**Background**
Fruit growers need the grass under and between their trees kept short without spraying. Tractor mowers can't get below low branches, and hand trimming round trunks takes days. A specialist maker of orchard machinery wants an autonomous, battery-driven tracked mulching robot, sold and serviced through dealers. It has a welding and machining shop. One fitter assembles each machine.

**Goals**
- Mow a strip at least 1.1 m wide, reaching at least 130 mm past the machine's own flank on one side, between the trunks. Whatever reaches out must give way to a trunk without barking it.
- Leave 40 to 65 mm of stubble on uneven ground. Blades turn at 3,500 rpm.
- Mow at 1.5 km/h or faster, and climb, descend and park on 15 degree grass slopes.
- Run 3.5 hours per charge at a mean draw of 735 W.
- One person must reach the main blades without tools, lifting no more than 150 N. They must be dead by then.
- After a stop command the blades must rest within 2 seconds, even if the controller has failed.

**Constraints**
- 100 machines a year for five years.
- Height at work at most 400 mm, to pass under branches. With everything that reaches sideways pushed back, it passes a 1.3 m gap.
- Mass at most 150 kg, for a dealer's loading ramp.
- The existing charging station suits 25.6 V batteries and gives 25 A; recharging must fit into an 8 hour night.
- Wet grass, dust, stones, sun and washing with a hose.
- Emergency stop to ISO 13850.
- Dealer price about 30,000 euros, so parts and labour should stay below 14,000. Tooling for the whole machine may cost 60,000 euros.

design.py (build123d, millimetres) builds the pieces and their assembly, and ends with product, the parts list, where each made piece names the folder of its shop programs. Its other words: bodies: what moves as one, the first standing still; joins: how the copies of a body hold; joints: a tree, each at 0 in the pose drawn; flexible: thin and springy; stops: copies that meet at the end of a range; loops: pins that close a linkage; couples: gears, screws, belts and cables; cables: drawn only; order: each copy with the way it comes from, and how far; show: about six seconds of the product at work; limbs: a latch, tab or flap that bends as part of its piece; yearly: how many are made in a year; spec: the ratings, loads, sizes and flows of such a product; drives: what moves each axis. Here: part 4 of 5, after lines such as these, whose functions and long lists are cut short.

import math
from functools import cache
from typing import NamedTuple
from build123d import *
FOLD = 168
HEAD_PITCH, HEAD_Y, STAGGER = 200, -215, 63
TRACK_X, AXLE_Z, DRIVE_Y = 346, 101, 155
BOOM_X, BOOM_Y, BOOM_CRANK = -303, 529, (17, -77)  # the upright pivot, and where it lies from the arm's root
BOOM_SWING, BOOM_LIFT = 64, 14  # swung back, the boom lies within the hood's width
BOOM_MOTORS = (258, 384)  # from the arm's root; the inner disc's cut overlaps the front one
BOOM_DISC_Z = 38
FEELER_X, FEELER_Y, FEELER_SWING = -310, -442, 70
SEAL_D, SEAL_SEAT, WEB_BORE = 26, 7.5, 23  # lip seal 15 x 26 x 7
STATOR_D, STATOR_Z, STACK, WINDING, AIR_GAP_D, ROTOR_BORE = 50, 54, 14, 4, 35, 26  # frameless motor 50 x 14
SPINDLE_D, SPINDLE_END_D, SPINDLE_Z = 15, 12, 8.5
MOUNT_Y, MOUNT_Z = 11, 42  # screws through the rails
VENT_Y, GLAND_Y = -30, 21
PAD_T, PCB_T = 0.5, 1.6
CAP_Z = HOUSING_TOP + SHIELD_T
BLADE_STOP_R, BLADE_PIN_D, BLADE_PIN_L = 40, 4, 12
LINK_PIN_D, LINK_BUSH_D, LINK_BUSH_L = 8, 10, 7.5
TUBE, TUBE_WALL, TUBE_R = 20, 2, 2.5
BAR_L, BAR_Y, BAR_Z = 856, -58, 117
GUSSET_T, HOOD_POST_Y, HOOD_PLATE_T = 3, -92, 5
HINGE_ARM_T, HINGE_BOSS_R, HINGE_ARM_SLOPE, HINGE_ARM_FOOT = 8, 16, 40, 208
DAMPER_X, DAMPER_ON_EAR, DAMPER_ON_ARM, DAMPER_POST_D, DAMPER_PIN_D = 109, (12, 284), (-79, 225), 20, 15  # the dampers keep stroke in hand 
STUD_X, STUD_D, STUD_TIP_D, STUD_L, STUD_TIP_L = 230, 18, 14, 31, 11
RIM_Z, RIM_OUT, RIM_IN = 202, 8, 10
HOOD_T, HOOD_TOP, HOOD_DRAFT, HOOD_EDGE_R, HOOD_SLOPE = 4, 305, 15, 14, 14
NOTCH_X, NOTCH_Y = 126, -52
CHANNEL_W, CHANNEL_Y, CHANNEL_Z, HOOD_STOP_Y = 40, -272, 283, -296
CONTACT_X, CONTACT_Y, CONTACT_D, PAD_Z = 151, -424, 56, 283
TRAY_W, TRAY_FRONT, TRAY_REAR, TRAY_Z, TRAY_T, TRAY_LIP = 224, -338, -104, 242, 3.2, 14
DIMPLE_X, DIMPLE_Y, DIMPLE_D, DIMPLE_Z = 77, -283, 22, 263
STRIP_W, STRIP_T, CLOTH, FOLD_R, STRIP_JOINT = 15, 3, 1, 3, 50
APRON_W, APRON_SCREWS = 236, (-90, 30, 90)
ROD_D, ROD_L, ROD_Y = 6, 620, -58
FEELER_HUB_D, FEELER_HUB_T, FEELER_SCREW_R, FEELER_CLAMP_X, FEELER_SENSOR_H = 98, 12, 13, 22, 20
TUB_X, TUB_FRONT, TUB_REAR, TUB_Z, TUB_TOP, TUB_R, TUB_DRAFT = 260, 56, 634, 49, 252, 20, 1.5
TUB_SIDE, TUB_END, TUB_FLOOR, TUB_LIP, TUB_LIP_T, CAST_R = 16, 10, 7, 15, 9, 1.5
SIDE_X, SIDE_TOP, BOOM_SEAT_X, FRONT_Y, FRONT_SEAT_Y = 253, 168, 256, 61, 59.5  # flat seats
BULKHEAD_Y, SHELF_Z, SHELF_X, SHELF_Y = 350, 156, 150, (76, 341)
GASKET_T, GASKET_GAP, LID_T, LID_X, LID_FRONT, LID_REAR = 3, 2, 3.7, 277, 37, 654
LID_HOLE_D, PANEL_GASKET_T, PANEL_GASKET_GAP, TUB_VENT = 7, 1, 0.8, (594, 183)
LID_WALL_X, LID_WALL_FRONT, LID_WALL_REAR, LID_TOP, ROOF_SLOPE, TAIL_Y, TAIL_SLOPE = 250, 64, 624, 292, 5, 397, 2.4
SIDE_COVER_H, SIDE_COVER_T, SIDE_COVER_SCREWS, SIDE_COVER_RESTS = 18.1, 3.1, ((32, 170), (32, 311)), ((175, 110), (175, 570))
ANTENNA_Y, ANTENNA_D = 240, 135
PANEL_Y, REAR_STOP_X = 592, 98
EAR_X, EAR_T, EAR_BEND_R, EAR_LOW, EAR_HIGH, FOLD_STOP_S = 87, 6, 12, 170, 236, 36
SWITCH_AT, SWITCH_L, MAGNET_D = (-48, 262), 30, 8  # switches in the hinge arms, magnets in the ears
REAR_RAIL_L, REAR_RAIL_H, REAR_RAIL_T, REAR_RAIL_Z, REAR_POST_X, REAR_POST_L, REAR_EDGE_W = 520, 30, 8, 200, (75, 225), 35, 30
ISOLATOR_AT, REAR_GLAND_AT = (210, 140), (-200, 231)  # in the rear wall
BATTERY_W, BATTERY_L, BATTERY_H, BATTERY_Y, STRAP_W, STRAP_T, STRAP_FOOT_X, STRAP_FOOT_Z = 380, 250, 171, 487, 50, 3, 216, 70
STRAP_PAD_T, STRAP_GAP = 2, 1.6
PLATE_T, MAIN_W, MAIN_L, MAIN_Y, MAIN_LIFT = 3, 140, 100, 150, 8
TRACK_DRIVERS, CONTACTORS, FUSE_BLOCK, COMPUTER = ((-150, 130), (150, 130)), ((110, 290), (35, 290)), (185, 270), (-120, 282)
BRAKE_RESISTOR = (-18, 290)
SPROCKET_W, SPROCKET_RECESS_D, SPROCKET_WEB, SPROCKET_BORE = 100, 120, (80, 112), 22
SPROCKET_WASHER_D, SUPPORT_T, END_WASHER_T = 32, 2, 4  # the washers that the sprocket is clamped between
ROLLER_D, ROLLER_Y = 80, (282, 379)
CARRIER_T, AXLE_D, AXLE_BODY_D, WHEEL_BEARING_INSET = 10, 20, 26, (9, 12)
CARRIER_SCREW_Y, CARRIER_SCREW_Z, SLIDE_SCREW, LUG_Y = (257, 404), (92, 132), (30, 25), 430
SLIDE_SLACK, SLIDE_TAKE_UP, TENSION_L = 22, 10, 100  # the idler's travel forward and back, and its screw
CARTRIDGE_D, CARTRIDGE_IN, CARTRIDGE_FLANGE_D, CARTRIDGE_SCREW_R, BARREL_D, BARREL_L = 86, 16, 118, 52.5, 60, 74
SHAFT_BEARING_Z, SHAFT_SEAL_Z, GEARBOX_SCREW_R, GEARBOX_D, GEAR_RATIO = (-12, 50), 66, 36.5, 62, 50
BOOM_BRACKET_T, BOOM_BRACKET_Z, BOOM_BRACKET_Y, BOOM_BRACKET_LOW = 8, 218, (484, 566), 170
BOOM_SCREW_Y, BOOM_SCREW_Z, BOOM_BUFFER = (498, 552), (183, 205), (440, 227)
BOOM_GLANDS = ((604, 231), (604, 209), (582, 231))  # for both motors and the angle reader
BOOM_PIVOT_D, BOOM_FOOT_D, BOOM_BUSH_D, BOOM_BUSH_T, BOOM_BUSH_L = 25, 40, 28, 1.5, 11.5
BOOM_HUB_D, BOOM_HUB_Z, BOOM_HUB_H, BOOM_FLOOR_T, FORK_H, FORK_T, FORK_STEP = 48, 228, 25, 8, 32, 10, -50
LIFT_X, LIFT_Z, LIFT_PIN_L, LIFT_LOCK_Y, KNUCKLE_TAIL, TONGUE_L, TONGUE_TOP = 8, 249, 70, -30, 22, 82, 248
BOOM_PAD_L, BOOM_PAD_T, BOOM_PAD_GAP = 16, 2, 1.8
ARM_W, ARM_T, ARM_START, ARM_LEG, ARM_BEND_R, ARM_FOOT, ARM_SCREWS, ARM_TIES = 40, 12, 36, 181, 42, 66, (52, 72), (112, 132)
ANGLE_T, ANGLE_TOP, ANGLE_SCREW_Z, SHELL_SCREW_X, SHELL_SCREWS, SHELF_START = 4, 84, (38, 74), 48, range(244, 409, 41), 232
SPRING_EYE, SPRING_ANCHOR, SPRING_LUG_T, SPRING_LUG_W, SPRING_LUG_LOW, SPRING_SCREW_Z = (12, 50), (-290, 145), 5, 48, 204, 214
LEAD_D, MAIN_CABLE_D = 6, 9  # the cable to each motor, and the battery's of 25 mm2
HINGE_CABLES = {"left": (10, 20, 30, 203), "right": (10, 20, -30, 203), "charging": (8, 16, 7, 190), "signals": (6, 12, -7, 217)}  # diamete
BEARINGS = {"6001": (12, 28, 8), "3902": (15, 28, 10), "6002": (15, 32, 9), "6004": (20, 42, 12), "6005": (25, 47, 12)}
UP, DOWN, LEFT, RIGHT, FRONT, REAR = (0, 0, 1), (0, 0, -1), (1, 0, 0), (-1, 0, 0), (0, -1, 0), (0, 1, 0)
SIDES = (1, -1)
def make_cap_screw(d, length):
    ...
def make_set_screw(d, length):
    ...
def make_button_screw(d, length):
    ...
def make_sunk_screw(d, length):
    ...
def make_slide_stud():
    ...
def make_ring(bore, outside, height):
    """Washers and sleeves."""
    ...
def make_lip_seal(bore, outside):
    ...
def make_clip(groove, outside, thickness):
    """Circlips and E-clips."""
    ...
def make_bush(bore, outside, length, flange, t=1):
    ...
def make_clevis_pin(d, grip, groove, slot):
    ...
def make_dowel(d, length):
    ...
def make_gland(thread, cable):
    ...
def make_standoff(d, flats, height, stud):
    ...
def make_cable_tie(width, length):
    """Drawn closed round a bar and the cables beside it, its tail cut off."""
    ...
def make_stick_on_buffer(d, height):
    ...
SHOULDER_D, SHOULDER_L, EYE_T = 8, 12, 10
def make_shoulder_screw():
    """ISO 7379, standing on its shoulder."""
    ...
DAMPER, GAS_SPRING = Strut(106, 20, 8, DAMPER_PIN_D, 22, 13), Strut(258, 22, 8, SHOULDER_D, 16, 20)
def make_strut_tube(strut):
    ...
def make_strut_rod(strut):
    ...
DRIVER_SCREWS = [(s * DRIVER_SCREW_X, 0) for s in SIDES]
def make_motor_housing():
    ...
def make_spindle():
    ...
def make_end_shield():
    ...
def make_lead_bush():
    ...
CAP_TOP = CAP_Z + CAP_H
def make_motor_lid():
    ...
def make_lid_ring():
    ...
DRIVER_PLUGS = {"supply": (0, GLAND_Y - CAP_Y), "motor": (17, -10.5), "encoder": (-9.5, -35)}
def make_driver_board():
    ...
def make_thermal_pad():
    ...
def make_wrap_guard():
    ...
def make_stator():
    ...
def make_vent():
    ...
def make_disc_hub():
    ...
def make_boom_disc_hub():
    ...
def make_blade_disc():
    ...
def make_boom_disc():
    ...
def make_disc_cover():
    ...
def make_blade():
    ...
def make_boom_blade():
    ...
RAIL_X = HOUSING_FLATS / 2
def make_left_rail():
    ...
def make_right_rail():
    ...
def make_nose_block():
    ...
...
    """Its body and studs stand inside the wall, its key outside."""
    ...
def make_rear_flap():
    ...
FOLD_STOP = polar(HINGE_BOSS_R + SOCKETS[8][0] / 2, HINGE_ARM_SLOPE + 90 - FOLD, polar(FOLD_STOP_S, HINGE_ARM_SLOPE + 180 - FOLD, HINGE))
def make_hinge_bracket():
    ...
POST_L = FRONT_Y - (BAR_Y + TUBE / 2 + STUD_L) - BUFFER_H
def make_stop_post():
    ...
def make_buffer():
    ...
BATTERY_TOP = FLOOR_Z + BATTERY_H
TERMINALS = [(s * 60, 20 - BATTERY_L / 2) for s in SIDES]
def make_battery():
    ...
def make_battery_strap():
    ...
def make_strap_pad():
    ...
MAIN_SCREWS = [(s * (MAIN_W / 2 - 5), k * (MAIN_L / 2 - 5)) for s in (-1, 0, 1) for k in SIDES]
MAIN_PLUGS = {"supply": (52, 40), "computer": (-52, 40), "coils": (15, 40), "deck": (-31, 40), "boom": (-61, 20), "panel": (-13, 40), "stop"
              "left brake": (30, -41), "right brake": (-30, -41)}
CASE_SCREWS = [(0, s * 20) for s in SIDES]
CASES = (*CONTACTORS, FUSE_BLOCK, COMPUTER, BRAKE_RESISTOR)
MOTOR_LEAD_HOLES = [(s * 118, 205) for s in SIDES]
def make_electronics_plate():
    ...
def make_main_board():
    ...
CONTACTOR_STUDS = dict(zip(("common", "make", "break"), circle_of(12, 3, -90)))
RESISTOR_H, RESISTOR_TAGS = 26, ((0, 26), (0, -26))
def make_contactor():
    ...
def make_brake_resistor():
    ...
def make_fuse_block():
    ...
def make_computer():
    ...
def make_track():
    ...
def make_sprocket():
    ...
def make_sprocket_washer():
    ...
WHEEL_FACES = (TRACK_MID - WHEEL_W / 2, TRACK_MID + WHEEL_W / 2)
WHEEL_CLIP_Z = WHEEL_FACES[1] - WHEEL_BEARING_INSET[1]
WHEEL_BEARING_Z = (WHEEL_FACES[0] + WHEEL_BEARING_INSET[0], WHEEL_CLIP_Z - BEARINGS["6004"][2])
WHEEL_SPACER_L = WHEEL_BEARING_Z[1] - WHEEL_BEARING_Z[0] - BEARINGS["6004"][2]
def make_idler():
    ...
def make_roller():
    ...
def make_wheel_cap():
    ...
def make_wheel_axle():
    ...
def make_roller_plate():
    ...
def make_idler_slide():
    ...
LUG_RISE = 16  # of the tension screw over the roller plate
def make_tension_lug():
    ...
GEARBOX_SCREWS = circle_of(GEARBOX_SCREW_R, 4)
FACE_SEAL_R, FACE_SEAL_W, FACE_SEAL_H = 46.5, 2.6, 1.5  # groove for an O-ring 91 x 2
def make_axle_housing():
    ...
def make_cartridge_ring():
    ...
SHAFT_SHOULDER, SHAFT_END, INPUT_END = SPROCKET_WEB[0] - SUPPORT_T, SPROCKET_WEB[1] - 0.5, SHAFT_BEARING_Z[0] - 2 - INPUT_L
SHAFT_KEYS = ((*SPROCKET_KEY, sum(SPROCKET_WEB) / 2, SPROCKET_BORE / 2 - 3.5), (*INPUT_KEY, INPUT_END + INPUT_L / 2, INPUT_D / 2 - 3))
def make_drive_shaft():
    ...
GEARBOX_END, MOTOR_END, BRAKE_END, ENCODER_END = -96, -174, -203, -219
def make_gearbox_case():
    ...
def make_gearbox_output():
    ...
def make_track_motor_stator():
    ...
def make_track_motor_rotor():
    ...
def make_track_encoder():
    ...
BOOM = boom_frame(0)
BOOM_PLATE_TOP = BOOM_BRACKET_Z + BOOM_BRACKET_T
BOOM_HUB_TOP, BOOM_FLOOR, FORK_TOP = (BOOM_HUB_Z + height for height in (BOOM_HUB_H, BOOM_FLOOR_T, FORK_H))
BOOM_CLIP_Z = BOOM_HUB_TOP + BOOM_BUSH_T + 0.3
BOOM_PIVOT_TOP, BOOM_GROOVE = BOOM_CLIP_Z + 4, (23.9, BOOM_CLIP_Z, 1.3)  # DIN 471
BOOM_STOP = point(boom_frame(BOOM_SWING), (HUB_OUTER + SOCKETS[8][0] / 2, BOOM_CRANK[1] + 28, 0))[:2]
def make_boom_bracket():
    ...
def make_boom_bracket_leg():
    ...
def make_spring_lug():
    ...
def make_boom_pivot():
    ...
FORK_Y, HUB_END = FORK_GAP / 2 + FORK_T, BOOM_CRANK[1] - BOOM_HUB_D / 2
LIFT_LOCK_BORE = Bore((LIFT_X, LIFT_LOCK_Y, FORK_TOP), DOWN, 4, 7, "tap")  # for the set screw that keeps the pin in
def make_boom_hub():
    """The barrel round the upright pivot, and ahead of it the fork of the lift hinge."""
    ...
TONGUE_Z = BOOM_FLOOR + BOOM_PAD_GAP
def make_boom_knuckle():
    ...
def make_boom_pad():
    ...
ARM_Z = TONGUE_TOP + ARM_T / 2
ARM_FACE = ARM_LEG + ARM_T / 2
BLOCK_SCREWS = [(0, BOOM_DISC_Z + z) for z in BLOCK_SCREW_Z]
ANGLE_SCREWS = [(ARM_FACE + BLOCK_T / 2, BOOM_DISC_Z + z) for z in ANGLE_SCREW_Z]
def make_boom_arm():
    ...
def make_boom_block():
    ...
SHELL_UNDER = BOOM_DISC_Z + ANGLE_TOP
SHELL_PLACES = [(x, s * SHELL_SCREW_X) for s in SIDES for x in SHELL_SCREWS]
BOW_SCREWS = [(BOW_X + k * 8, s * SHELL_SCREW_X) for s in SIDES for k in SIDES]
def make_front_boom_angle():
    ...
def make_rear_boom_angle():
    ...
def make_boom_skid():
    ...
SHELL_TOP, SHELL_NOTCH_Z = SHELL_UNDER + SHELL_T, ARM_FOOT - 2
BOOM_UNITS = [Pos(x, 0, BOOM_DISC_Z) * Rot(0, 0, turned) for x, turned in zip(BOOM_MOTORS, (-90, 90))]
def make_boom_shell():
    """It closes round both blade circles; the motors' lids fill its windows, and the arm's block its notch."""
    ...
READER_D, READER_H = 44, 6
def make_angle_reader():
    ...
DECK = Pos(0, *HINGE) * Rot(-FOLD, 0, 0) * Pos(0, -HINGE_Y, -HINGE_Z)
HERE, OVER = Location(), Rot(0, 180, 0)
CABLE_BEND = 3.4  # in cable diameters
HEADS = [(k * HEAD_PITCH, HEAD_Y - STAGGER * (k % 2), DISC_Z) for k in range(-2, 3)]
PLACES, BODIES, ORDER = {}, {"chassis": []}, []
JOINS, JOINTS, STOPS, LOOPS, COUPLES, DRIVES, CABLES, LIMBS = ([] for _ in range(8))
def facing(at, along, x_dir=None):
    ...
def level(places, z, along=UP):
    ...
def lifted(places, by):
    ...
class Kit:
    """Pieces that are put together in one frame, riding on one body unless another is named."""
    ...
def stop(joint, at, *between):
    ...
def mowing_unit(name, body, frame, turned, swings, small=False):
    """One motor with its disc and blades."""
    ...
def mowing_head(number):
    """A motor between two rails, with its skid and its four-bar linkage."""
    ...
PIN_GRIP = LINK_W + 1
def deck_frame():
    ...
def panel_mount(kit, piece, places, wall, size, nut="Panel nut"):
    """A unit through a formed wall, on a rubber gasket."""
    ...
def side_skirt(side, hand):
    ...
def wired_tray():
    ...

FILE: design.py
def dressed_hood():
    hood = Kit("hood", "deck", DECK)
    shell = hood.put("Hood")
    panel_mount(hood, "Stop button", [Pos(0, HOOD_STOP_Y, CHANNEL_Z)], HOOD_T, "M22")
    panel_mount(hood, "Charging contact", level(CONTACTS, PAD_Z), HOOD_T, "M16")
    pad = Pos(*FEELER, PAD_Z)
    sensor = [hood.copy("Feeler sensor", pad), hood.copy("Feeler shaft", pad, "feeler")]
    hood.step(sensor, UP, 30)
    hood.put("Panel nut M16", pad * Pos(0, 0, -HOOD_T) * OVER, travel=20)
    feeler = Kit("feeler", "feeler", DECK * pad * Pos(0, 0, FEELER_HUB_Z))
    feeler.put("Feeler hub")
    feeler.put("Feeler rod", facing((FEELER_CLAMP_X + 9, ROD_Y, ROD_Z), RIGHT), travel=80)
    feeler.put("Button screw M5x6, thread lock", level(FEELER_CLAMPS, ROD_Z + ROD_D / 2 + 6), travel=15)
    hood.fit(feeler, UP, 20)
    hood.put("Button screw M4x16, thread lock", [pad * p for p in level(FEELER_SCREWS, FEELER_HUB_Z + FEELER_HUB_T)], travel=25, body="feeler")
    hood.hinge("feeler", (*FEELER, PAD_Z), DOWN, range=[0, FEELER_SWING], holds_by=sensor)

    for piece, layer in (("Inner skirt", 1), ("Front skirt", 2)):
        hood.put(piece, Pos(0, 0, RIM_Z - layer * CLOTH), DOWN, 120)
    for side, hand in zip(SIDES, ("Left", "Right")):
        hood.fit(side_skirt(side, hand), DOWN, 120)
    hood.put("Front strip", Pos(0, 0, FRONT_STRIP_Z), DOWN, 100)
    hood.put("Side strip", Pos(0, 0, SIDE_STRIP_Z), DOWN, 100)
    hood.put("Side strip", Pos(0, 0, SIDE_STRIP_Z + STRIP_T) * OVER, UP, 100)
    hood.put("Button screw M5x16", level(FRONT_SCREWS + ALL_SIDE_SCREWS, RIM_Z + HOOD_T), travel=25)
    hood.put("Lock nut M5", level(FRONT_SCREWS, FRONT_STRIP_Z, DOWN) + level(ALL_SIDE_SCREWS, SIDE_STRIP_Z, DOWN), travel=15)
    hood.put("Front safety edge", side=FRONT, travel=40, join=(shell, "glue"))
    return hood


def mowing_deck():
    deck, (frame, arms) = Kit("deck", "deck", DECK), deck_frame()
    deck.fit(frame, UP, 0)
    rear = BAR_Y + TUBE / 2 + CLOTH
    deck.put("Rear apron", Pos(0, rear, BAR_Z), REAR, 20)
    deck.put("Apron strip", Pos(0, rear + STRIP_T, BAR_Z), REAR, 20)
    deck.put("Hexagon screw M4x12, thread lock", [facing((x, rear + STRIP_T, BAR_Z), REAR) for x in APRON_SCREWS], travel=20)
    heads = [mowing_head(k + 1) for k in range(len(HEADS))]
    for head in heads:
        deck.fit(head, FRONT, 30)
    deck.put("Cap screw M8x40, thread lock", level([(x, y + SEAT_Y) for x, y, _ in HEADS], BAR_Z - TUBE / 2, DOWN), travel=50)
    for k, s in enumerate(SIDES):
        deck.tie("Post tie", [Pos(s * HEAD_PITCH, HOOD_POST_Y + LEAD_D / 2, z) for z in (190, 245)], f"Hood post-{k + 1}")
    for s, hand in zip(SIDES, ("left", "right")):
        deck.strut("Damper", f"{hand} damper", (s * DAMPER_X, *DAMPER_ON_EAR), point(DECK, (s * DAMPER_X, *DAMPER_ON_ARM)), (s, 0, 0), "deck", 25)
        deck.put("Circlip 15", facing((s * (HINGE_ARM_X + HINGE_ARM_T + DAMPER_GROOVE[1]), *DAMPER_ON_ARM), (s, 0, 0)), travel=15)
    # The tray goes on the frame, and every lead is plugged into the distributor from above, before the hood is laid over it.
    # The hood's own leads have slack for that, and the cables over the hinge are then threaded into the chassis glands.
    deck.fit(wired_tray(), UP, 70)
    deck.put("Button screw M5x10, nylon patch lock", level(POST_CAPS, TRAY_TOP), travel=20)
    deck.fit(dressed_hood(), UP, 200)
    deck.put("Button screw M5x10, nylon patch lock", level(HOOD_TOP_SCREWS + DIMPLES, HOOD_TOP), travel=20)
    return deck, arms, heads


def side_frame(side, y, z):
    return facing((side * SIDE_X, y, z), (side, 0, 0), REAR)


def track_drive(robot, side, name):
    """The cartridge: gearmotor, shaft, bearings and seal. Returns the sprocket."""
    frame = side_frame(side, DRIVE_Y, AXLE_Z)
    cartridge, shaft = Kit(f"{name} cartridge", "chassis", frame), Kit(f"{name} shaft", name, frame)
    keys = [Pos(r, 0, z) for _, _, z, r in SHAFT_KEYS]
    shaft_copy = shaft.put("Drive shaft")
    for z, come in zip(SHAFT_BEARING_Z, (DOWN, UP)):
        JOINS.append([shaft.bearing("6005", Pos(0, 0, z), come, name, "chassis", 70)[0], shaft_copy, "press"])
    shaft.put("Key 5x5x25", keys[1], LEFT, 30)
    housing = cartridge.put("Axle housing")
    cartridge.put("Shaft seal", Pos(0, 0, SHAFT_SEAL_Z + 7) * OVER, DOWN, 15, join=(housing, "press"))
    cartridge.put("Cartridge O-ring", Pos(0, 0, FACE_SEAL_H / 2), DOWN, 25)
    cartridge.fit(shaft, DOWN, 135)
    unit = [cartridge.copy(piece, place, body) for piece, place, body in (
        ("Gearbox case", HERE, None), ("Gearbox output", HERE, name), ("Track motor stator", HERE, None), ("Track motor rotor", HERE, f"{name} rotor"),
        ("Track brake", Pos(0, 0, BRAKE_END), None), ("Track encoder", HERE, None))]
    cartridge.step(unit, DOWN, 40)
    cartridge.put("Cap screw M5x16, thread lock", level(GEARBOX_SCREWS, -CARTRIDGE_IN - 8, DOWN), travel=25)
    robot.fit(cartridge, UP, 240)
    robot.put("Cap screw M6x20, thread lock", [frame * p for p in level(CARTRIDGE_SCREWS, CARRIER_T)], travel=30)
    robot.put("Support washer", frame * Pos(0, 0, SHAFT_SHOULDER), body=name)
    robot.put("Key 6x6x25", frame * keys[0], LEFT, 30, name)
    sprocket = robot.put("Sprocket", frame, travel=75, body=name)
    robot.put("Sprocket washer", frame * Pos(0, 0, SPROCKET_WEB[1]), body=name)
    robot.put("Hexagon screw M8x20, thread lock", frame * Pos(0, 0, SPROCKET_WEB[1] + END_WASHER_T), travel=50, body=name)
    cartridge.hinge(name, axis=(0, 0, side))
    cartridge.hinge(f"{name} rotor", axis=(0, 0, side))
    COUPLES.append({"follows": f"{name} rotor", "drive": name, "ratio": GEAR_RATIO, "between": [unit[3], unit[1]], "unit": True})
    DRIVES.append({"joint": name, "by": [unit[2], unit[3]], "rated": 28, "peak": 55, "speed": 360, "brake": True})
    return sprocket


def track_wheel(robot, piece, name, frame):
    """Two 6004 bearings are pressed in against the wheel's web, with a sleeve between their inner rings; the axle's shoulder and circlip trap them.
    A lip seal and a cap shut their greased room."""
    kit, (inner, outer) = Kit(name, name, frame), WHEEL_BEARING_Z
    copy = kit.put(piece)
    JOINS.append([kit.bearing("6004", Pos(0, 0, inner), DOWN, "chassis", name, 25)[1], copy, "press"])
    kit.put("Wheel spacer", Pos(0, 0, inner + BEARINGS["6004"][2]), travel=50, body="chassis")
    JOINS.append([kit.bearing("6004", Pos(0, 0, outer), UP, "chassis", name, 25)[1], copy, "press"])
    kit.put("Wheel seal", Pos(0, 0, WHEEL_FACES[0] + 1), DOWN, 15, join=(copy, "press"))
    robot.fit(kit, UP, 70)
    robot.put("Circlip 20", frame * Pos(0, 0, WHEEL_CLIP_Z), travel=15)
    robot.put("Wheel cap", frame * Pos(0, 0, WHEEL_FACES[1]), travel=15, body=name, join=(copy, "press"))
    robot.hinge(name, point(frame), LEFT)
    return copy


def washered(kit, screw, washer, seats, travel=35, body=None):
    kit.put(washer, seats, travel=20, body=body)
    return kit.put(screw, lifted(seats, 1 if washer.endswith("M5") else 1.6), travel=travel, body=body)


def running_gear(robot, side, hand):
    out, name = (side, 0, 0), f"{hand} track"
    sprocket = track_drive(robot, side, name)
    carrier, rollers = Kit(f"{hand} carrier", "chassis"), [side_frame(side, y, ROLLER_Z) for y in ROLLER_Y]
    plate_copy = carrier.put("Roller plate", Pos(SIDE_X if side > 0 else -SIDE_X - CARRIER_T))
    carrier.put("Wheel axle", rollers, travel=20, join=(plate_copy, "weld"))
    carrier.put("Tension lug", facing((side * (SIDE_X + CARRIER_T), LUG_Y, AXLE_Z), REAR, (0, 0, side)), REAR, 20, join=(plate_copy, "weld"))
    robot.fit(carrier, out, 30)
    washered(robot, "Hexagon screw M8x25, thread lock", "Washer M8", [side_frame(side, *p) * Pos(0, 0, CARRIER_T) for p in CARRIER_SCREWS])
    slide = Kit(f"{hand} slide", "chassis", side_frame(side, IDLER_Y, AXLE_Z))
    plate_copy = slide.put("Idler slide")
    slide.put("Wheel axle", travel=20, join=(plate_copy, "weld"))
    # The studs stay sealed in the chassis wall when the track is tensioned.
    robot.put("Slide stud", [slide.frame * p for p in level(SLIDE_SCREWS, 0)], travel=25)
    robot.fit(slide, UP, 40)
    washered(robot, "Lock nut M8", "Washer M8", [slide.frame * p for p in level(SLIDE_SCREWS, CARRIER_T)])
    tension, line = Kit(f"{hand} tension screw", "chassis"), lambda y: facing((side * (SIDE_X + CARRIER_T + LUG_RISE), y, AXLE_Z), FRONT)
    tension.put("Hexagon screw M8x100", line(IDLER_Y - AXLE_BODY_D / 2 - TENSION_L))
    tension.put("Nut M8", line(LUG_Y), DOWN, 90)
    robot.fit(tension, FRONT, 85)
    for k, frame in enumerate(rollers):
        track_wheel(robot, "Roller", f"{hand} roller {k + 1}", frame)
    idler = track_wheel(robot, "Idler", f"{hand} idler", slide.frame)
    belt = robot.copy("Rubber track", side_frame(side, DRIVE_Y, AXLE_Z) * Pos(0, 0, TRACK_MID))
    # With the idler slid forward the endless track has 44 of slack; its guide lugs need 38 to pass over the sprocket's rim, and then over the idler's.
    robot.steps.append({"put": [belt], "in_place": "wound"})
    COUPLES.append({"follows": f"{hand} idler", "drive": name, "between": [idler, sprocket], "belt": belt})


def boom_bracket(robot):
    """It goes on before the right track, which lies over its screws. Returns the two stops."""
    bracket, seat = Kit("boom bracket", "chassis"), lambda p, lift=0: facing((-BOOM_SEAT_X - lift, *p), RIGHT)
    plate_copy = bracket.put("Boom bracket")
    bracket.put("Boom bracket leg", side=LEFT, travel=20, join=(plate_copy, "weld"))
    bracket.put("Boom pivot", Pos(BOOM_X, BOOM_Y), travel=20, join=(plate_copy, "weld"))
    far = washered(bracket, "Cap screw M8x10, thread lock", "Washer M8", level([BOOM_STOP], BOOM_PLATE_TOP), 20)[0]
    robot.fit(bracket, RIGHT, 40)
    robot.put("Countersunk screw M8x20, thread lock", [seat(p, BOOM_BRACKET_T) for p in BOOM_SCREWS], travel=30)
    robot.put("Spring lug", side=RIGHT, travel=30)
    robot.put("Hexagon screw M8x16, thread lock", [seat(p, SPRING_LUG_T) for p in SPRING_SCREWS], travel=25)
    robot.put("Cable gland M12", [seat(p) for p in BOOM_GLANDS], travel=20)
    robot.put("Vent", seat(TUB_VENT), travel=20)
    return robot.put("Buffer", seat(BOOM_BUFFER), travel=25), far


def boom_head():
    """Two motors between two angles, over the skid and under the shell."""
    head = Kit("boom head", "boom lift", BOOM)
    head.put("Boom block")
    for s, piece in zip(SIDES, ("Front boom angle", "Rear boom angle")):
        head.put(piece, side=(0, s, 0), travel=20)
    head.put("Hexagon screw M6x16, thread lock", [facing((x, s * (RAIL_X + ANGLE_T), z), (0, s, 0)) for s in SIDES for x, z in ANGLE_SCREWS], travel=20)
    for k, place in enumerate(BOOM_UNITS):
        head.fit(mowing_unit(f"boom {k + 1}", "boom lift", BOOM * place, 30 + 60 * k, (0, 0, 0), small=True), way(place.inverse(), LEFT), 220)
    head.put("Hexagon screw M5x12, thread lock", [facing((x + k * MOUNT_Y, s * (RAIL_X + ANGLE_T), BOOM_DISC_Z + MOUNT_Z), (0, s, 0)) for s in SIDES for x in BOOM_MOTORS for k in SIDES], travel=20)
    head.put("Boom skid", side=LEFT, travel=140)
    head.put("Countersunk screw M4x8, thread lock", level(BOW_SCREWS, SHELL_UNDER), travel=15)
    head.put("Boom shell", travel=160)
    head.put("Button screw M4x8, nylon patch lock", level(SHELL_PLACES, SHELL_TOP), travel=15)
    return head


def side_boom(robot, stops):
    pivot, origin = Kit("boom hub", "boom", BOOM), Pos(BOOM_X, BOOM_Y)
    hub_copy = pivot.put("Boom hub")
    pivot.put("Boom bush", [Pos(*BOOM_CRANK, BOOM_HUB_Z) * OVER, Pos(*BOOM_CRANK, BOOM_HUB_TOP)], travel=20, join=(hub_copy, "press"))
    pivot.put("Pole ring", Pos(*BOOM_CRANK, BOOM_HUB_TOP), travel=15, join=(hub_copy, "glue"))
    pad = pivot.put("Boom pad", Pos(0, 0, BOOM_FLOOR - (BOOM_PAD_T - BOOM_PAD_GAP) / 2), travel=30, join=(hub_copy, "glue"))
    robot.fit(pivot, UP, 45, turn={"at": point(origin), "axis": list(DOWN), "angle": BOOM_SWING / 2})
    robot.put("Circlip 25", origin * Pos(0, 0, BOOM_CLIP_Z), travel=20)
    robot.put("Angle reader", origin * Pos(0, 0, BOOM_PIVOT_TOP), travel=20)

    boom = Kit("boom", "boom lift", BOOM)
    arm, knuckle = boom.put("Boom arm"), boom.put("Boom knuckle", side=DOWN, travel=20)
    boom.put("Hinge bush", [facing((LIFT_X, s * ARM_W / 2, LIFT_Z), (0, s, 0)) for s in SIDES], travel=15, join=(knuckle, "press"))
    boom.put("Hexagon screw M8x20, thread lock", level([(x, 0) for x in ARM_SCREWS], TONGUE_Z, DOWN), travel=30)
    boom.fit(boom_head(), DOWN, 120)
    washered(boom, "Hexagon screw M8x30, thread lock", "Washer M8", [facing((ARM_FACE - ARM_T, *p), RIGHT) for p in BLOCK_SCREWS])
    boom.tie("Arm tie", [facing((x, -LEAD_D, ARM_Z), LEFT, UP) for x in ARM_TIES], arm)
    robot.fit(boom, UP, 40)
    robot.put("Lift pin", BOOM * facing((LIFT_X, FORK_Y - LIFT_PIN_L, LIFT_Z), REAR), travel=LIFT_PIN_L + 5, body="boom", join=(hub_copy, "press"))
    robot.put("Set screw M4x5, thread lock", BOOM * Pos(*LIFT_LOCK_BORE.at), travel=15, body="boom")

    # The gas spring pulls the boom out with 8 N m at rest and 30 N m swung back, and its oil brings the boom home gently on the buffer.
    seats = [(Pos(*SPRING_ANCHOR, BOOM_FLOOR), "chassis"), (BOOM * Pos(*SPRING_EYE, BOOM_FLOOR), "boom")]
    for seat, body in seats:
        robot.put("Washer M8", seat, travel=20, body=body)
    robot.strut("Gas spring", "gas spring", *[point(seat, (0, 0, SHOULDER_L - EYE_T / 2 - 0.2)) for seat, _ in seats], UP, "boom", 30)
    for seat, body in seats:
        robot.put("Shoulder screw", seat, travel=30, body=body)
    pivot.hinge("boom", (*BOOM_CRANK, BOOM_HUB_Z), DOWN, "chassis", range=[0, BOOM_SWING])
    boom.hinge("boom lift", (LIFT_X, 0, LIFT_Z), FRONT, "boom", range=[0, BOOM_LIFT], holds_by="load")
    for at, other in zip((0, BOOM_SWING), stops):
        stop("boom", at, hub_copy, other)
    stop("boom lift", 0, knuckle, pad)
    stop("boom lift", BOOM_LIFT, knuckle, hub_copy)
    return boom


def rear_wall(robot):
    wall = lambda p: facing(on_rear_wall(*p), OUT_OF_REAR, LEFT)
    panel_mount(robot, "Isolator", [wall(ISOLATOR_AT) * Pos(0, 0, -TUB_END) * OVER], TUB_END, "M22")
    robot.put("Cable gland M12", wall(REAR_GLAND_AT), travel=20)
    robot.put("Rail standoff", [wall(p) for p in REAR_POSTS], travel=20)
    rail_copy = robot.put("Edge rail", wall((0, REAR_RAIL_Z)) * Pos(0, 0, REAR_POST_L), travel=20)
    robot.put("Countersunk screw M8x20, thread lock", lifted([wall(p) for p in REAR_POSTS], REAR_POST_L + REAR_RAIL_T), travel=30)
    robot.put("Rear safety edge", wall((0, REAR_RAIL_Z)) * Pos(0, 0, REAR_POST_L + REAR_RAIL_T), travel=15, join=(rail_copy, "glue"))


def electronics(robot):
    pack = Kit("battery", "chassis", Pos(0, BATTERY_Y, FLOOR_Z))
    battery = pack.put("Battery")
    pack.put("Battery buffer", [facing((s * 100, k * BATTERY_L / 2, BATTERY_H / 2), (0, k, 0)) for s in SIDES for k in SIDES], travel=10, join=(battery, "glue"))
    robot.fit(pack, UP, 200)
    pad = robot.put("Strap pad", Pos(0, BATTERY_Y, BATTERY_TOP - (STRAP_PAD_T - STRAP_GAP) / 2))
    robot.put("Battery strap", Pos(0, BATTERY_Y), travel=190, join=(pad, "glue"))
    washered(robot, "Cap screw M6x16, thread lock", "Washer M6", level(STRAP_SCREWS, STRAP_FOOT_Z + STRAP_T))
    shelf = Kit("electronics", "chassis", Pos(0, 0, SHELF_Z + PLATE_T))
    shelf.put("Electronics plate", Pos(0, 0, -PLATE_T))
    for piece, places in (("Contactor", CONTACTORS), ("Fuse block", [FUSE_BLOCK]), ("Computer", [COMPUTER]), ("Brake resistor", [BRAKE_RESISTOR])):
        shelf.put(piece, level(places, 0), travel=20)
    shelf.put("Button screw M4x12, thread lock", level([(x + u, y + v) for x, y in CASES for u, v in CASE_SCREWS], -PLATE_T, DOWN), travel=20)
    shelf.put("Thermal pad", level(TRACK_DRIVERS, 0), travel=10)
    shelf.put("Driver board", level(TRACK_DRIVERS, PAD_T), travel=10)
    shelf.put("Cap screw M3x6, thread lock", level([(x + u, y + v) for x, y in TRACK_DRIVERS for u, v in DRIVER_SCREWS], PAD_T + PCB_T), travel=15)
    posts = [(x, MAIN_Y + y) for x, y in MAIN_SCREWS]
    shelf.put("Board standoff", level(posts, 0), travel=15)
    shelf.put("Main board", Pos(0, MAIN_Y, MAIN_LIFT), travel=10)
    shelf.put("Cap screw M3x6, thread lock", level(posts, MAIN_LIFT + PCB_T), travel=15)
    robot.fit(shelf, UP, 110)
    robot.put("Cap screw M6x12, thread lock", level(SHELF_SCREWS, SHELF_Z + PLATE_T), travel=25)


def chassis_top(robot):
    lid = Kit("lid", "chassis")
    shell = lid.put("Chassis lid")
    panel_mount(lid, "Status panel", [PANEL], LID_T, "M16")
    panel_mount(lid, "Antenna mount", [ANTENNA], LID_T, "M16")
    panel_mount(lid, "Stop button", [REAR_STOP], LID_T, "M22")
    panel_mount(lid, "Cover standoff", COVER_POSTS, LID_T, "M5", "Lock nut")
    rests = lid.put("Cover rest", [roof * Pos(s * x, y) for roof, s in zip(ROOFS, SIDES) for x, y in SIDE_COVER_RESTS], travel=10, join=(shell, "glue"))
    robot.put("Lid gasket", Pos(0, 0, TUB_TOP - (GASKET_T - GASKET_GAP) / 2), travel=20)
    robot.put("Lid spacer", level(LID_SCREWS, TUB_TOP), travel=10)
    robot.fit(lid, UP, 90)
    robot.put("Rear flap", Pos(*FLAP_SCREW, LID_Z + LID_T), travel=10)
    washered(robot, "Button screw M5x16, nylon patch lock", "Washer M5", [Pos(*p, LID_Z + LID_T + CLOTH * (p == FLAP_SCREW)) for p in LID_SCREWS], 25)
    for piece, roof, own in zip(("Left cover", "Right cover"), lifted(ROOFS, COVER_GAP), (rests[:2], rests[2:])):
        cover = robot.put(piece, roof)
        JOINS.extend([rest, cover, "glue"] for rest in own)  # each rest is stuck to lid and cover, and parts in the middle like a touch fastener
    robot.put("Button screw M5x10, nylon patch lock", lifted(COVER_POSTS, COVER_GAP + SIDE_COVER_H), travel=20)
    robot.put("Antenna", ANTENNA * Pos(0, 0, PANEL_GASKET_GAP + MOUNT_T))


def into_motor(kit, x=0, y=GLAND_Y, z=0):
    """The end of a cable: down through a motor's gland to its driver."""
    return kit, (x, y, z + CAP_TOP + 19), (x, y, z + CAP_Z + PAD_T + PCB_T)


def deck_cables(robot, deck, heads):
    port = lambda side, k: (side * 36, BOX_Y + BOX_PORTS[k], TRAY_Z + TRAY_T + 13)
    over, post = TRAY_TOP + 10, HOOD_POST_Y + (TUBE + LEAD_D) / 2
    for s, inner, outer in ((1, heads[3], heads[4]), (-1, heads[1], heads[0])):
        x, y = s * HEAD_PITCH, port(s, 3)[1]
        deck.cable(LEAD_D, port(s, 3), (s * 56, y, port(s, 3)[2]), (s * 96, y, over), (s * 165, y + 28, over), (s * 175, y + 28, 178), (x, y - 12, 212), then=into_motor(inner))
        y = port(s, 4)[1]
        deck.cable(LEAD_D, port(s, 4), (s * 56, y, port(s, 4)[2]), (s * 96, y + 14, over), (s * 160, post, over - 3), (x, post, over - 8), (x, post, 160), (s * 420, BAR_Y - 8, 160), (s * 414, -92, 196), then=into_motor(outer))
        y = port(s, 0)[1]
        deck.cable(LEAD_D, port(s, 0), (s * 58, y, port(s, 0)[2]), (s * 110, y - 40, 270), (s * 104, TRAY_FRONT + 12, over - 5), (s * 104, TRAY_FRONT - 26, over - 6), (s * 128, TRAY_FRONT - 50, 246),
                   (s * CONTACT_X, CONTACT_Y, 246), (s * CONTACT_X, CONTACT_Y, PAD_Z + PANEL_GASKET_GAP - 4))
        deck.cable(3, (s * (HINGE_ARM_X + HINGE_ARM_T - SWITCH_L), *SWITCH_AT), (s * 42, *SWITCH_AT), (s * 42, -68, over), (s * 42, BOX_Y + 10, over), (s * 14, BOX_Y + 10, over))
    for name, (d, _, x, z) in HINGE_CABLES.items():
        turn_y = FRONT_SEAT_Y - 21.5 - CABLE_BEND * d
        robot.cable(d, *HINGE_CABLE_STARTS[name], (x, 125, z), (x, turn_y, z), (x, turn_y - 4, 248), then=(deck, (BOX_PLUG_SHARE * x, NOTCH_Y + 4, over), (BOX_PLUG_SHARE * x, BOX_Y + 60, over)))
    y = port(1, 2)[1]
    deck.cable(LEAD_D, port(1, 2), (56, y, port(1, 2)[2]), (96, y, over), (142, y, over), (142, y + 44, 174), (98, y + 44, 174), (72, y + 36, 204), then=into_motor(heads[2]))
    deck.cable(4, port(1, 1), (54, port(1, 1)[1], port(1, 1)[2]), (54, port(1, 1)[1] - 14, 280), (36, HOOD_STOP_Y + 30, 270), (36, HOOD_STOP_Y, 258), (9.5, HOOD_STOP_Y, 258))
    y = port(-1, 1)[1]
    deck.cable(4, port(-1, 1), (-56, y, port(-1, 1)[2]), (-96, y, over), (-138, y - 10, over), (FEELER_X + 40, FEELER_Y + 70, 246), (FEELER_X, FEELER_Y, 246), (FEELER_X, FEELER_Y, PAD_Z - 4))
    y = port(-1, 2)[1]
    deck.cable(3, port(-1, 2), (-56, y, port(-1, 2)[2]), (-96, y, over), (-160, y, over), (-280, -330, 262), (-342, -440, 244), EDGE_LEAD[2], EDGE_LEAD[0])


SHELF_TOP = SHELF_Z + PLATE_T
fused = lambda column, row: (FUSE_BLOCK[0] + 20 * column, FUSE_BLOCK[1] + 52 - 13 * row, SHELF_TOP + 22)
main_plug = lambda name: (MAIN_PLUGS[name][0], MAIN_Y + MAIN_PLUGS[name][1], SHELF_TOP + MAIN_LIFT + PCB_T)
risen = lambda start, z, *more: [start, (*start[:2], z), *[(x, y, z) for x, y in more]]
HINGE_CABLE_STARTS = {"left": risen(fused(-1, 8), 222, (30, 185)), "right": risen(fused(1, 8), 240, (-30, 190)), "charging": risen(fused(-1, 7), 254, (7, 215)), "signals": risen(main_plug("deck"), 217)}

def chassis_cables(robot, boom):
    pole = lambda s: (s * TERMINALS[0][0], BATTERY_Y + TERMINALS[0][1], BATTERY_TOP + 6)
    stud = lambda k, name: (*point(Pos(*CONTACTORS[k]), CONTACTOR_STUDS[name])[:2], SHELF_TOP + 56)
    tag = lambda k: point(Pos(*BRAKE_RESISTOR, SHELF_TOP + RESISTOR_H), RESISTOR_TAGS[k])
    switch = facing(on_rear_wall(*ISOLATOR_AT), INTO_REAR, LEFT) * Pos(0, 0, TUB_END + PANEL_GASKET_GAP + ISOLATOR_L)
    (lower, upper), high = (point(switch, at) for at in ISOLATOR_STUDS), pole(1)[2]
    robot.cable(MAIN_CABLE_D, (pole(1)[0] + 10, *pole(1)[1:]), (upper[0], *pole(1)[1:]), (upper[0], 450, upper[2]), upper, finish="red rubber")
    robot.cable(MAIN_CABLE_D, lower, (lower[0], 530, lower[2]), (lower[0] + 15, 430, lower[2]), (lower[0] + 15, 390, high), *risen(fused(1, 0), high)[::-1], finish="red rubber")
    robot.cable(MAIN_CABLE_D, (pole(-1)[0], pole(-1)[1] - 10, high), (pole(-1)[0], 338, high), *risen(fused(-1, 0), high)[::-1])
    for a, b, z in ((fused(-1, 6), stud(0, "make"), 247), (stud(0, "common"), stud(1, "make"), 247), (stud(1, "common"), fused(-1, 2), 264)):
        robot.arch(MAIN_CABLE_D, a, b, z, finish="red rubber")
    robot.arch(5, stud(1, "break"), tag(0), 235, finish="red rubber")
    robot.cable(5, *risen(tag(1), 204, (80, 250), (140, 250)), *risen(fused(-1, 1), 204)[::-1])
    robot.arch(4, fused(-1, 4), main_plug("supply"), 198)
    robot.cable(4, main_plug("computer"), (*main_plug("computer")[:2], 190), (COMPUTER[0] + 30, 205, 182), (COMPUTER[0] + 30, COMPUTER[1] - 48, 182))
    for k, (x, y) in enumerate(CONTACTORS):
        start = (main_plug("coils")[0] + 2 - 4 * k, *main_plug("coils")[1:])
        robot.cable(3, start, (*start[:2], 185 + 5 * k), (x, y - 50, 166), (x, y - 29, 166))
    for (x, y), s, row, hand in zip(TRACK_DRIVERS, (-1, 1), (5, 3), ("right", "left")):
        plug = lambda name: (x + DRIVER_PLUGS[name][0], y + DRIVER_PLUGS[name][1], SHELF_TOP + PAD_T + PCB_T)
        hole, behind = MOTOR_LEAD_HOLES[s < 0], DRIVE_Y + GEARBOX_D / 2
        robot.arch(LEAD_D, fused(s, row), plug("supply"), 228 - 8 * (s + 1))
        robot.cable(LEAD_D, plug("motor"), (*plug("motor")[:2], 186), (hole[0], y + 20, 186), (hole[0], hole[1] + 10, 186), (hole[0], hole[1] + 10, AXLE_Z), (hole[0], behind, AXLE_Z))
        for start, z, r, k in ((main_plug(f"{hand} brake"), (MOTOR_END + BRAKE_END) / 2, 28, 1), (plug("encoder"), (BRAKE_END + ENCODER_END) / 2, 21, -1)):
            drop, inside, high = (hole[0] + s * k * 11, hole[1] - 5), s * (SIDE_X + z), 196 - 4 * k
            robot.cable(4, *risen(start, high, drop), (*drop, AXLE_Z + 27 - 12 * k), (inside, hole[1] + 2, AXLE_Z + 8 - 8 * k), (inside, DRIVE_Y + r, AXLE_Z))
    robot.cable(4, (COMPUTER[0] + 50, COMPUTER[1] - 48, 182), (COMPUTER[0] + 50, 218, 182), (COMPUTER[0] + 50, 218, 250), (0, ANTENNA_Y, 250), (0, ANTENNA_Y, LID_TOP + PANEL_GASKET_GAP - 4))
    robot.cable(4, main_plug("panel"), (*main_plug("panel")[:2], 230), (-20, 400, 244), point(PANEL, (0, 0, -40)), point(PANEL, (0, 0, PANEL_GASKET_GAP - 4)))
    robot.cable(4, main_plug("stop"), (*main_plug("stop")[:2], 272), (REAR_STOP_X, 400, 256), point(REAR_STOP, (0, -40, -26)), point(REAR_STOP, (0, -9.5, -26)))
    wall, bend = TUB_SIDE - TUB_X + 22, -BOOM_SEAT_X - 32
    for k, ((y, z), x) in enumerate(zip(BOOM_GLANDS, (BOOM_MOTORS[0] + GLAND_Y, BOOM_MOTORS[1] - GLAND_Y))):
        start, lane, side, high = fused(1, 5 + 2 * k), wall + 2 + 8 * k, -ARM_W / 2 - LEAD_D * (k + 0.5), 262 - 4 * k
        robot.cable(LEAD_D, *risen(start, high, (lane, start[1])), (lane, y, z), (bend, y, z), (bend - 34, y - 6, 249 - 9 * k),
                    then=(boom, (ARM_TIES[0] - 4, side, ARM_Z), (ARM_LEG + 10 + 40 * k, side, ARM_Z), (x, 0, 214), into_motor(boom, x, 0, BOOM_DISC_Z)[2]))
    (y, z), reader, rear = BOOM_GLANDS[2], BOOM_PIVOT_TOP + READER_H / 2, facing(on_rear_wall(*REAR_GLAND_AT), OUT_OF_REAR, LEFT)
    reach = REAR_POST_L + REAR_RAIL_T + REAR_EDGE_W / 2
    robot.cable(4, *risen(main_plug("boom"), 220, (wall + 17, 200)), (wall + 17, 360, 246), (wall + 17, y, z), (BOOM_X + 10, y, z), (BOOM_X, y - 14, reader), (BOOM_X, BOOM_Y + READER_D / 2, reader))
    robot.cable(4, *risen(main_plug("edge"), 228, (wall + 25, 200)), (wall + 25, 360, 240), point(rear, (0, 0, -100)), point(rear, (0, 0, reach)), point(rear, (0, REAR_GLAND_AT[1] - REAR_RAIL_Z - REAR_RAIL_H / 2, reach)))


def whole_robot():
    robot = Kit("robot", "chassis")
    robot.put("Chassis")
    boom_stops = boom_bracket(robot)
    for side, hand in zip(SIDES, ("left", "right")):
        running_gear(robot, side, hand)
    rear_wall(robot)
    electronics(robot)
    for _, gland, x, z in HINGE_CABLES.values():
        robot.put(f"Cable gland M{gland}", facing((x, FRONT_SEAT_Y, z), FRONT), travel=20)
    posts = [facing((s * STUD_X, FRONT_Y, BAR_Z), FRONT) for s in SIDES]
    robot.put("Stop post", posts, travel=25)
    buffers = robot.put("Buffer", lifted(posts, POST_L), travel=25)
    boom = side_boom(robot, boom_stops)
    chassis_top(robot)
    bracket = robot.put("Hinge bracket", side=FRONT, travel=60)
    robot.put("Switch magnet", [facing((s * EAR_X, *SWITCH_AT), (s, 0, 0)) for s in SIDES], travel=15, join=(bracket, "glue"))
    robot.put("Hexagon screw M8x16, thread lock", [facing((x, FRONT_SEAT_Y - EAR_T, z), FRONT) for x, z in HINGE_SCREWS], travel=25)
    stops = robot.put("Cap screw M8x10", [facing((s * EAR_X, *FOLD_STOP), (-s, 0, 0)) for s in SIDES], travel=20)
    robot.put("Thin nut M8", [facing((s * (EAR_X + EAR_T), *FOLD_STOP), (s, 0, 0)) for s in SIDES], travel=15)
    deck, arms, heads = mowing_deck()
    robot.fit(deck, DOWN, 100)
    robot.put("Hinge pin", [facing((s * HINGE_ARM_X, *HINGE), (-s, 0, 0)) for s in SIDES], travel=25)
    robot.put("E-clip 9", [facing((s * (HINGE_ARM_X + HINGE_GRIP), *HINGE), (s, 0, 0), REAR) for s in SIDES], RIGHT, 20)
    eyes = [facing((s * (EAR_X + EAR_T), *DAMPER_ON_EAR), (s, 0, 0)) for s in SIDES]
    robot.put("Damper sleeve", eyes, travel=30)
    robot.put("Washer M10", lifted(eyes, DAMPER_SLEEVE_L), travel=10)
    robot.put("Hexagon screw M10x45", lifted(eyes, DAMPER_SLEEVE_L + 2), travel=55)
    robot.put("Lock nut M10", [p * Pos(0, 0, -EAR_T) * OVER for p in eyes], travel=20)
    # The deck is swung by hand, and its weight keeps it on the buffers, or past centre on the stops. The dampers are longest near that centre:
    # they draw out freely while the deck is lifted, and let it sink either way to meet its stops at 45 degrees a second at most.
    robot.hinge("deck", (0, *HINGE), LEFT, range=[0, FOLD])
    stop("deck", 0, arms[0], stops[0])
    stop("deck", FOLD, "Stop stud-1", buffers[0])
    ORDER.extend(robot.steps)
    chassis_cables(robot, boom)
    deck_cables(robot, deck, heads)


HINGE_GRIP, DAMPER_SLEEVE_L = 17, 22  # 1.5 free between each arm and its ear, for the weldment's scatter
whole_robot()


def copies(name, piece):
    return [place * piece for place in PLACES[name]]


if __name__ == "__main__":
    assembly = Compound(children=[
        PLACES["Chassis"][0] * make_chassis(),  # Chassis-1
        PLACES["Boom bracket"][0] * make_boom_bracket(),  # Boom bracket-1
        PLACES["Boom bracket leg"][0] * make_boom_bracket_leg(),  # Boom bracket leg-1
        PLACES["Boom pivot"][0] * make_boom_pivot(),  # Boom pivot-1
        PLACES["Spring lug"][0] * make_spring_lug(),  # Spring lug-1
        *copies("Cable gland M12", make_gland(12, LEAD_D)),  # Cable gland M12
        *copies("Vent", make_vent()),  # Vent
        *copies("Drive shaft", make_drive_shaft()),  # Drive shaft
        *copies("Axle housing", make_axle_housing()),  # Axle housing
        *copies("Shaft seal", make_lip_seal(25, 40)),  # Shaft seal
        *copies("Cartridge O-ring", make_cartridge_ring()),  # Cartridge O-ring
        *copies("Gearbox case", make_gearbox_case()),  # Gearbox case
        *copies("Gearbox output", make_gearbox_output()),  # Gearbox output
        *copies("Track motor stator", make_track_motor_stator()),  # Track motor stator
        *copies("Track motor rotor", make_track_motor_rotor()),  # Track motor rotor
        *copies("Track brake", make_ring(8.1, 56, MOTOR_END - BRAKE_END)),  # Track brake
        *copies("Track encoder", make_track_encoder()),  # Track encoder
        *copies("Sprocket", make_sprocket()),  # Sprocket
        *copies("Support washer", make_ring(SPROCKET_BORE + 0.1, SPROCKET_WASHER_D, SUPPORT_T)),  # Support washer
        *copies("Sprocket washer", make_sprocket_washer()),  # Sprocket washer
        *copies("Roller plate", make_roller_plate()),  # Roller plate
        *copies("Wheel axle", make_wheel_axle()),  # Wheel axle
        *copies("Tension lug", make_tension_lug()),  # Tension lug
        *copies("Idler slide", make_idler_slide()),  # Idler slide
        *copies("Roller", make_roller()),  # Roller
        *copies("Wheel spacer", make_ring(20.2, 25, WHEEL_SPACER_L)),  # Wheel spacer
        *copies("Wheel seal", make_lip_seal(AXLE_BODY_D, BEARINGS["6004"][1])),  # Wheel seal
        *copies("Wheel cap", make_wheel_cap()),  # Wheel cap
        *copies("Slide stud", make_slide_stud()),  # Slide stud
        *copies("Idler", make_idler()),  # Idler
        *copies("Rubber track", make_track()),  # Rubber track
        PLACES["Battery"][0] * make_battery(),  # Battery-1
        *copies("Battery buffer", make_stick_on_buffer(19, 9.6)),  # Battery buffer
        PLACES["Strap pad"][0] * make_strap_pad(),  # Strap pad-1
        PLACES["Battery strap"][0] * make_battery_strap(),  # Battery strap-1
        PLACES["Electronics plate"][0] * make_electronics_plate(),  # Electronics plate-1
        *copies("Contactor", make_contactor()),  # Contactor
        PLACES["Fuse block"][0] * make_fuse_block(),  # Fuse block-1
        PLACES["Computer"][0] * make_computer(),  # Computer-1
        PLACES["Brake resistor"][0] * make_brake_resistor(),  # Brake resistor-1
        PLACES["Isolator"][0] * make_isolator(),  # Isolator-1
        *copies("Rail standoff", make_standoff(8, 13, REAR_POST_L, 12)),  # Rail standoff
        PLACES["Edge rail"][0] * make_edge_rail(),  # Edge rail-1
        *copies("Thermal pad", make_thermal_pad()),  # Thermal pad
        *copies("Driver board", make_driver_board()),  # Driver board
        *copies("Board standoff", make_standoff(3, 5.5, MAIN_LIFT, 6)),  # Board standoff
        PLACES["Main board"][0] * make_main_board(),  # Main board-1
        *copies("Cable gland M16", make_gland(16, HINGE_CABLES["charging"][0])),  # Cable gland M16
        *copies("Cable gland M20", make_gland(20, HINGE_CABLES["left"][0])),  # Cable gland M20
        *copies("Stop post", make_stop_post()),  # Stop post
        *copies("Buffer", make_buffer()),  # Buffer
        PLACES["Boom hub"][0] * make_boom_hub(),  # Boom hub-1
        *copies("Boom bush", make_bush(BOOM_PIVOT_D, BOOM_BUSH_D, BOOM_BUSH_L, 35, BOOM_BUSH_T)),  # Boom bush
        PLACES["Pole ring"][0] * make_ring(36, 46, 5),  # Pole ring-1
        PLACES["Angle reader"][0] * make_angle_reader(),  # Angle reader-1
        PLACES["Boom pad"][0] * make_boom_pad(),  # Boom pad-1
        PLACES["Boom knuckle"][0] * make_boom_knuckle(),  # Boom knuckle-1
        PLACES["Lift pin"][0] * make_dowel(HINGE_PIN_D + 0.012, LIFT_PIN_L),  # Lift pin-1
        *copies("Set screw M4x5, thread lock", make_set_screw(4, 5)),  # Set screw M4x5, thread lock
        PLACES["Gas spring tube"][0] * make_strut_tube(GAS_SPRING),  # Gas spring tube-1
        PLACES["Gas spring rod"][0] * make_strut_rod(GAS_SPRING),  # Gas spring rod-1
        *copies("Shoulder screw", make_shoulder_screw()),  # Shoulder screw
        PLACES["Boom skid"][0] * make_boom_skid(),  # Boom skid-1
        PLACES["Boom arm"][0] * make_boom_arm(),  # Boom arm-1
        PLACES["Boom block"][0] * make_boom_block(),  # Boom block-1
        PLACES["Front boom angle"][0] * make_front_boom_angle(),  # Front boom angle-1
        PLACES["Rear boom angle"][0] * make_rear_boom_angle(),  # Rear boom angle-1
        *copies("Spindle", make_spindle()),  # Spindle
        *copies("Motor rotor", make_ring(ROTOR_BORE, AIR_GAP_D - 1.2, STACK + 4)),  # Motor rotor
        *copies("Motor housing", make_motor_housing()),  # Motor housing
        *copies("Spindle seal", make_lip_seal(SPINDLE_D, SEAL_D)),  # Spindle seal
        *copies("Motor stator", make_stator()),  # Motor stator
        *copies("End shield", make_end_shield()),  # End shield
        *copies("Lead bush", make_lead_bush()),  # Lead bush
        *copies("Lid O-ring", make_lid_ring()),  # Lid O-ring
        *copies("Motor lid", make_motor_lid()),  # Motor lid
        *copies("Wrap guard", make_wrap_guard()),  # Wrap guard
        *copies("Boom disc hub", make_boom_disc_hub()),  # Boom disc hub
        *copies("Blade pin", make_dowel(BLADE_PIN_D, BLADE_PIN_L)),  # Blade pin
        *copies("Boom blade", make_boom_blade()),  # Boom blade
        *copies("Boom disc", make_boom_disc()),  # Boom disc
        PLACES["Boom shell"][0] * make_boom_shell(),  # Boom shell-1
        *copies("Arm tie", make_cable_tie(ARM_T, ARM_W + 2 * LEAD_D)),  # Arm tie
        PLACES["Chassis lid"][0] * make_chassis_lid(),  # Chassis lid-1
        *copies("Panel gasket M16", make_ring(16.2, 28, PANEL_GASKET_T)),  # Panel gasket M16
        PLACES["Status panel"][0] * make_status_panel(),  # Status panel-1
        PLACES["Antenna mount"][0] * make_antenna_mount(),  # Antenna mount-1
        *copies("Panel gasket M22", make_ring(22.2, 29, PANEL_GASKET_T)),  # Panel gasket M22
        *copies("Stop button", make_stop_button()),  # Stop button
        *copies("Panel gasket M5", make_ring(5.1, 8, PANEL_GASKET_T)),  # Panel gasket M5
        *copies("Cover standoff", make_standoff(5, 8, COVER_LIFT, 12)),  # Cover standoff
        *copies("Cover rest", make_stick_on_buffer(30, 16)),  # Cover rest
        PLACES["Rear safety edge"][0] * make_rear_safety_edge(),  # Rear safety edge-1
        PLACES["Lid gasket"][0] * make_lid_gasket(),  # Lid gasket-1
        *copies("Lid spacer", make_ring(5.3, 10, GASKET_GAP)),  # Lid spacer
        PLACES["Rear flap"][0] * make_rear_flap(),  # Rear flap-1
        PLACES["Left cover"][0] * make_left_cover(),  # Left cover-1
        PLACES["Right cover"][0] * make_right_cover(),  # Right cover-1
        PLACES["Antenna"][0] * make_antenna(),  # Antenna-1
        PLACES["Hinge bracket"][0] * make_hinge_bracket(),  # Hinge bracket-1
        *copies("Switch magnet", make_dowel(MAGNET_D, EAR_T)),  # Switch magnet
        PLACES["Crossbar"][0] * make_crossbar(),  # Crossbar-1
        *copies("Lengthwise member", make_lengthwise_member()),  # Lengthwise member
        PLACES["Front bar"][0] * make_front_bar(),  # Front bar-1
        *copies("Stop stud", make_stop_stud()),  # Stop stud
        *copies("Crush sleeve", make_crush_sleeve()),  # Crush sleeve
        *copies("Hinge post", make_hinge_post()),  # Hinge post
        *copies("Hinge arm", make_hinge_arm()),  # Hinge arm
        *copies("Post cap", make_post_cap()),  # Post cap
        *copies("Damper post", make_damper_post()),  # Damper post
        *copies("Damper tube", make_strut_tube(DAMPER)),  # Damper tube
        *copies("Damper rod", make_strut_rod(DAMPER)),  # Damper rod
        *copies("Damper sleeve", make_ring(10.2, DAMPER_PIN_D, DAMPER_SLEEVE_L)),  # Damper sleeve
        *copies("Outrigger stub", make_outrigger_stub()),  # Outrigger stub
        *copies("Outrigger", make_outrigger()),  # Outrigger
        *copies("Brace", make_brace()),  # Brace
        *copies("Gusset", make_gusset()),  # Gusset
        *copies("Hood post", make_hood_post()),  # Hood post
        *copies("Hood strut", make_hood_strut()),  # Hood strut
        *copies("Hood plate", make_hood_plate()),  # Hood plate
        *copies("Hinge bush", make_bush(HINGE_PIN_D, HINGE_BUSH_D, 9, 20)),  # Hinge bush
        *copies("Deck switch", make_dowel(8, SWITCH_L)),  # Deck switch
        PLACES["Rear apron"][0] * make_rear_apron(),  # Rear apron-1
        PLACES["Apron strip"][0] * make_apron_strip(),  # Apron strip-1
        *copies("Disc hub", make_disc_hub()),  # Disc hub
        *copies("Blade", make_blade()),  # Blade
        *copies("Blade disc", make_blade_disc()),  # Blade disc
        *copies("Disc cover", make_disc_cover()),  # Disc cover
        *copies("Left rail", make_left_rail()),  # Left rail
        *copies("Right rail", make_right_rail()),  # Right rail
        *copies("Hoop plate", make_hoop_plate()),  # Hoop plate
        PLACES["Open hoop"][0] * make_open_hoop(),  # Open hoop-1
        *copies("Nose block", make_nose_block()),  # Nose block
        *copies("Skid tube", make_skid_tube()),  # Skid tube
        *copies("Skid stem", make_skid_stem()),  # Skid stem
        *copies("Skid plug", make_skid_plug()),  # Skid plug
        *copies("Skid flange", make_skid_flange()),  # Skid flange
        *copies("Link bracket", make_link_bracket()),  # Link bracket
        *copies("Link bumper", make_link_bumper()),  # Link bumper
        *copies("Link", make_link()),  # Link
        *copies("Link bush", make_bush(LINK_PIN_D, LINK_BUSH_D, LINK_BUSH_L, 15)),  # Link bush
        *copies("Link pin", make_clevis_pin(LINK_PIN_D, PIN_GRIP, 6, 0.75)),  # Link pin
        PLACES["Closed hoop"][0] * make_closed_hoop(),  # Closed hoop-1
        *copies("Post tie", make_cable_tie(TUBE, TUBE + LEAD_D)),  # Post tie
        PLACES["Hood"][0] * make_hood(),  # Hood-1
        *copies("Charging contact", make_charging_contact()),  # Charging contact
        PLACES["Feeler sensor"][0] * make_feeler_sensor(),  # Feeler sensor-1
        PLACES["Feeler shaft"][0] * make_feeler_shaft(),  # Feeler shaft-1
        PLACES["Feeler hub"][0] * make_feeler_hub(),  # Feeler hub-1
        PLACES["Feeler rod"][0] * make_feeler_rod(),  # Feeler rod-1
        PLACES["Deck tray"][0] * make_deck_tray(),  # Deck tray-1
        PLACES["Distributor"][0] * make_distributor(),  # Distributor-1
        *copies("Tray standoff", make_standoff(5, 8, HOOD_UNDER - DIMPLE_Z, 10)),  # Tray standoff
        PLACES["Inner skirt"][0] * make_inner_skirt(),  # Inner skirt-1
        PLACES["Front skirt"][0] * make_front_skirt(),  # Front skirt-1
        PLACES["Left skirt"][0] * make_left_skirt(),  # Left skirt-1
        PLACES["Right skirt"][0] * make_right_skirt(),  # Right skirt-1
        *copies("Fore flap", make_fore_flap()),  # Fore flap
        *copies("Corner flap", make_corner_flap()),  # Corner flap
        *copies("Aft flap", make_aft_flap()),  # Aft flap
        PLACES["Front strip"][0] * make_front_strip(),  # Front strip-1
        *copies("Side strip", make_side_strip()),  # Side strip
        PLACES["Front safety edge"][0] * make_front_safety_edge(),  # Front safety edge-1
        *copies("Hinge pin", make_clevis_pin(HINGE_PIN_D, HINGE_GRIP, 9, 1.15)),  # Hinge pin
        *copies("Button screw M4x8, nylon patch lock", make_button_screw(4, 8)),  # Button screw M4x8, nylon patch lock
        *copies("Button screw M4x10, nylon patch lock", make_button_screw(4, 10)),  # Button screw M4x10, nylon patch lock
        *copies("Button screw M4x12, thread lock", make_button_screw(4, 12)),  # Button screw M4x12, thread lock
        *copies("Button screw M4x16, thread lock", make_button_screw(4, 16)),  # Button screw M4x16, thread lock
        *copies("Button screw M5x6, thread lock", make_button_screw(5, 6)),  # Button screw M5x6, thread lock
        *copies("Button screw M5x10, nylon patch lock", make_button_screw(5, 10)),  # Button screw M5x10, nylon patch lock
        *copies("Button screw M5x16", make_button_screw(5, 16)),  # Button screw M5x16
        *copies("Button screw M5x16, nylon patch lock", make_button_screw(5, 16)),  # Button screw M5x16, nylon patch lock
        *copies("Cap screw M3x6, thread lock", make_cap_screw(3, 6)),  # Cap screw M3x6, thread lock
        *copies("Cap screw M4x12, thread lock", make_cap_screw(4, 12)),  # Cap screw M4x12, thread lock
        *copies("Cap screw M4x16, thread lock", make_cap_screw(4, 16)),  # Cap screw M4x16, thread lock
        *copies("Cap screw M4x40, thread lock", make_cap_screw(4, 40)),  # Cap screw M4x40, thread lock
        *copies("Cap screw M5x16, thread lock", make_cap_screw(5, 16)),  # Cap screw M5x16, thread lock
        *copies("Cap screw M6x12, thread lock", make_cap_screw(6, 12)),  # Cap screw M6x12, thread lock
        *copies("Cap screw M6x16, thread lock", make_cap_screw(6, 16)),  # Cap screw M6x16, thread lock
        *copies("Cap screw M6x20, thread lock", make_cap_screw(6, 20)),  # Cap screw M6x20, thread lock
        *copies("Cap screw M8x10", make_cap_screw(8, 10)),  # Cap screw M8x10
        *copies("Cap screw M8x10, thread lock", make_cap_screw(8, 10)),  # Cap screw M8x10, thread lock
        *copies("Cap screw M8x40, thread lock", make_cap_screw(8, 40)),  # Cap screw M8x40, thread lock
        *copies("Circlip 15", make_clip(14.3, 18.6, 1)),  # Circlip 15
        *copies("Circlip 20", make_clip(19, 24, 1.2)),  # Circlip 20
        PLACES["Circlip 25"][0] * make_clip(23.9, 30, 1.2),  # Circlip 25-1
        *copies("Countersunk screw M4x16, thread lock", make_sunk_screw(4, 16)),  # Countersunk screw M4x16, thread lock
        *copies("Countersunk screw M4x8, thread lock", make_sunk_screw(4, 8)),  # Countersunk screw M4x8, thread lock
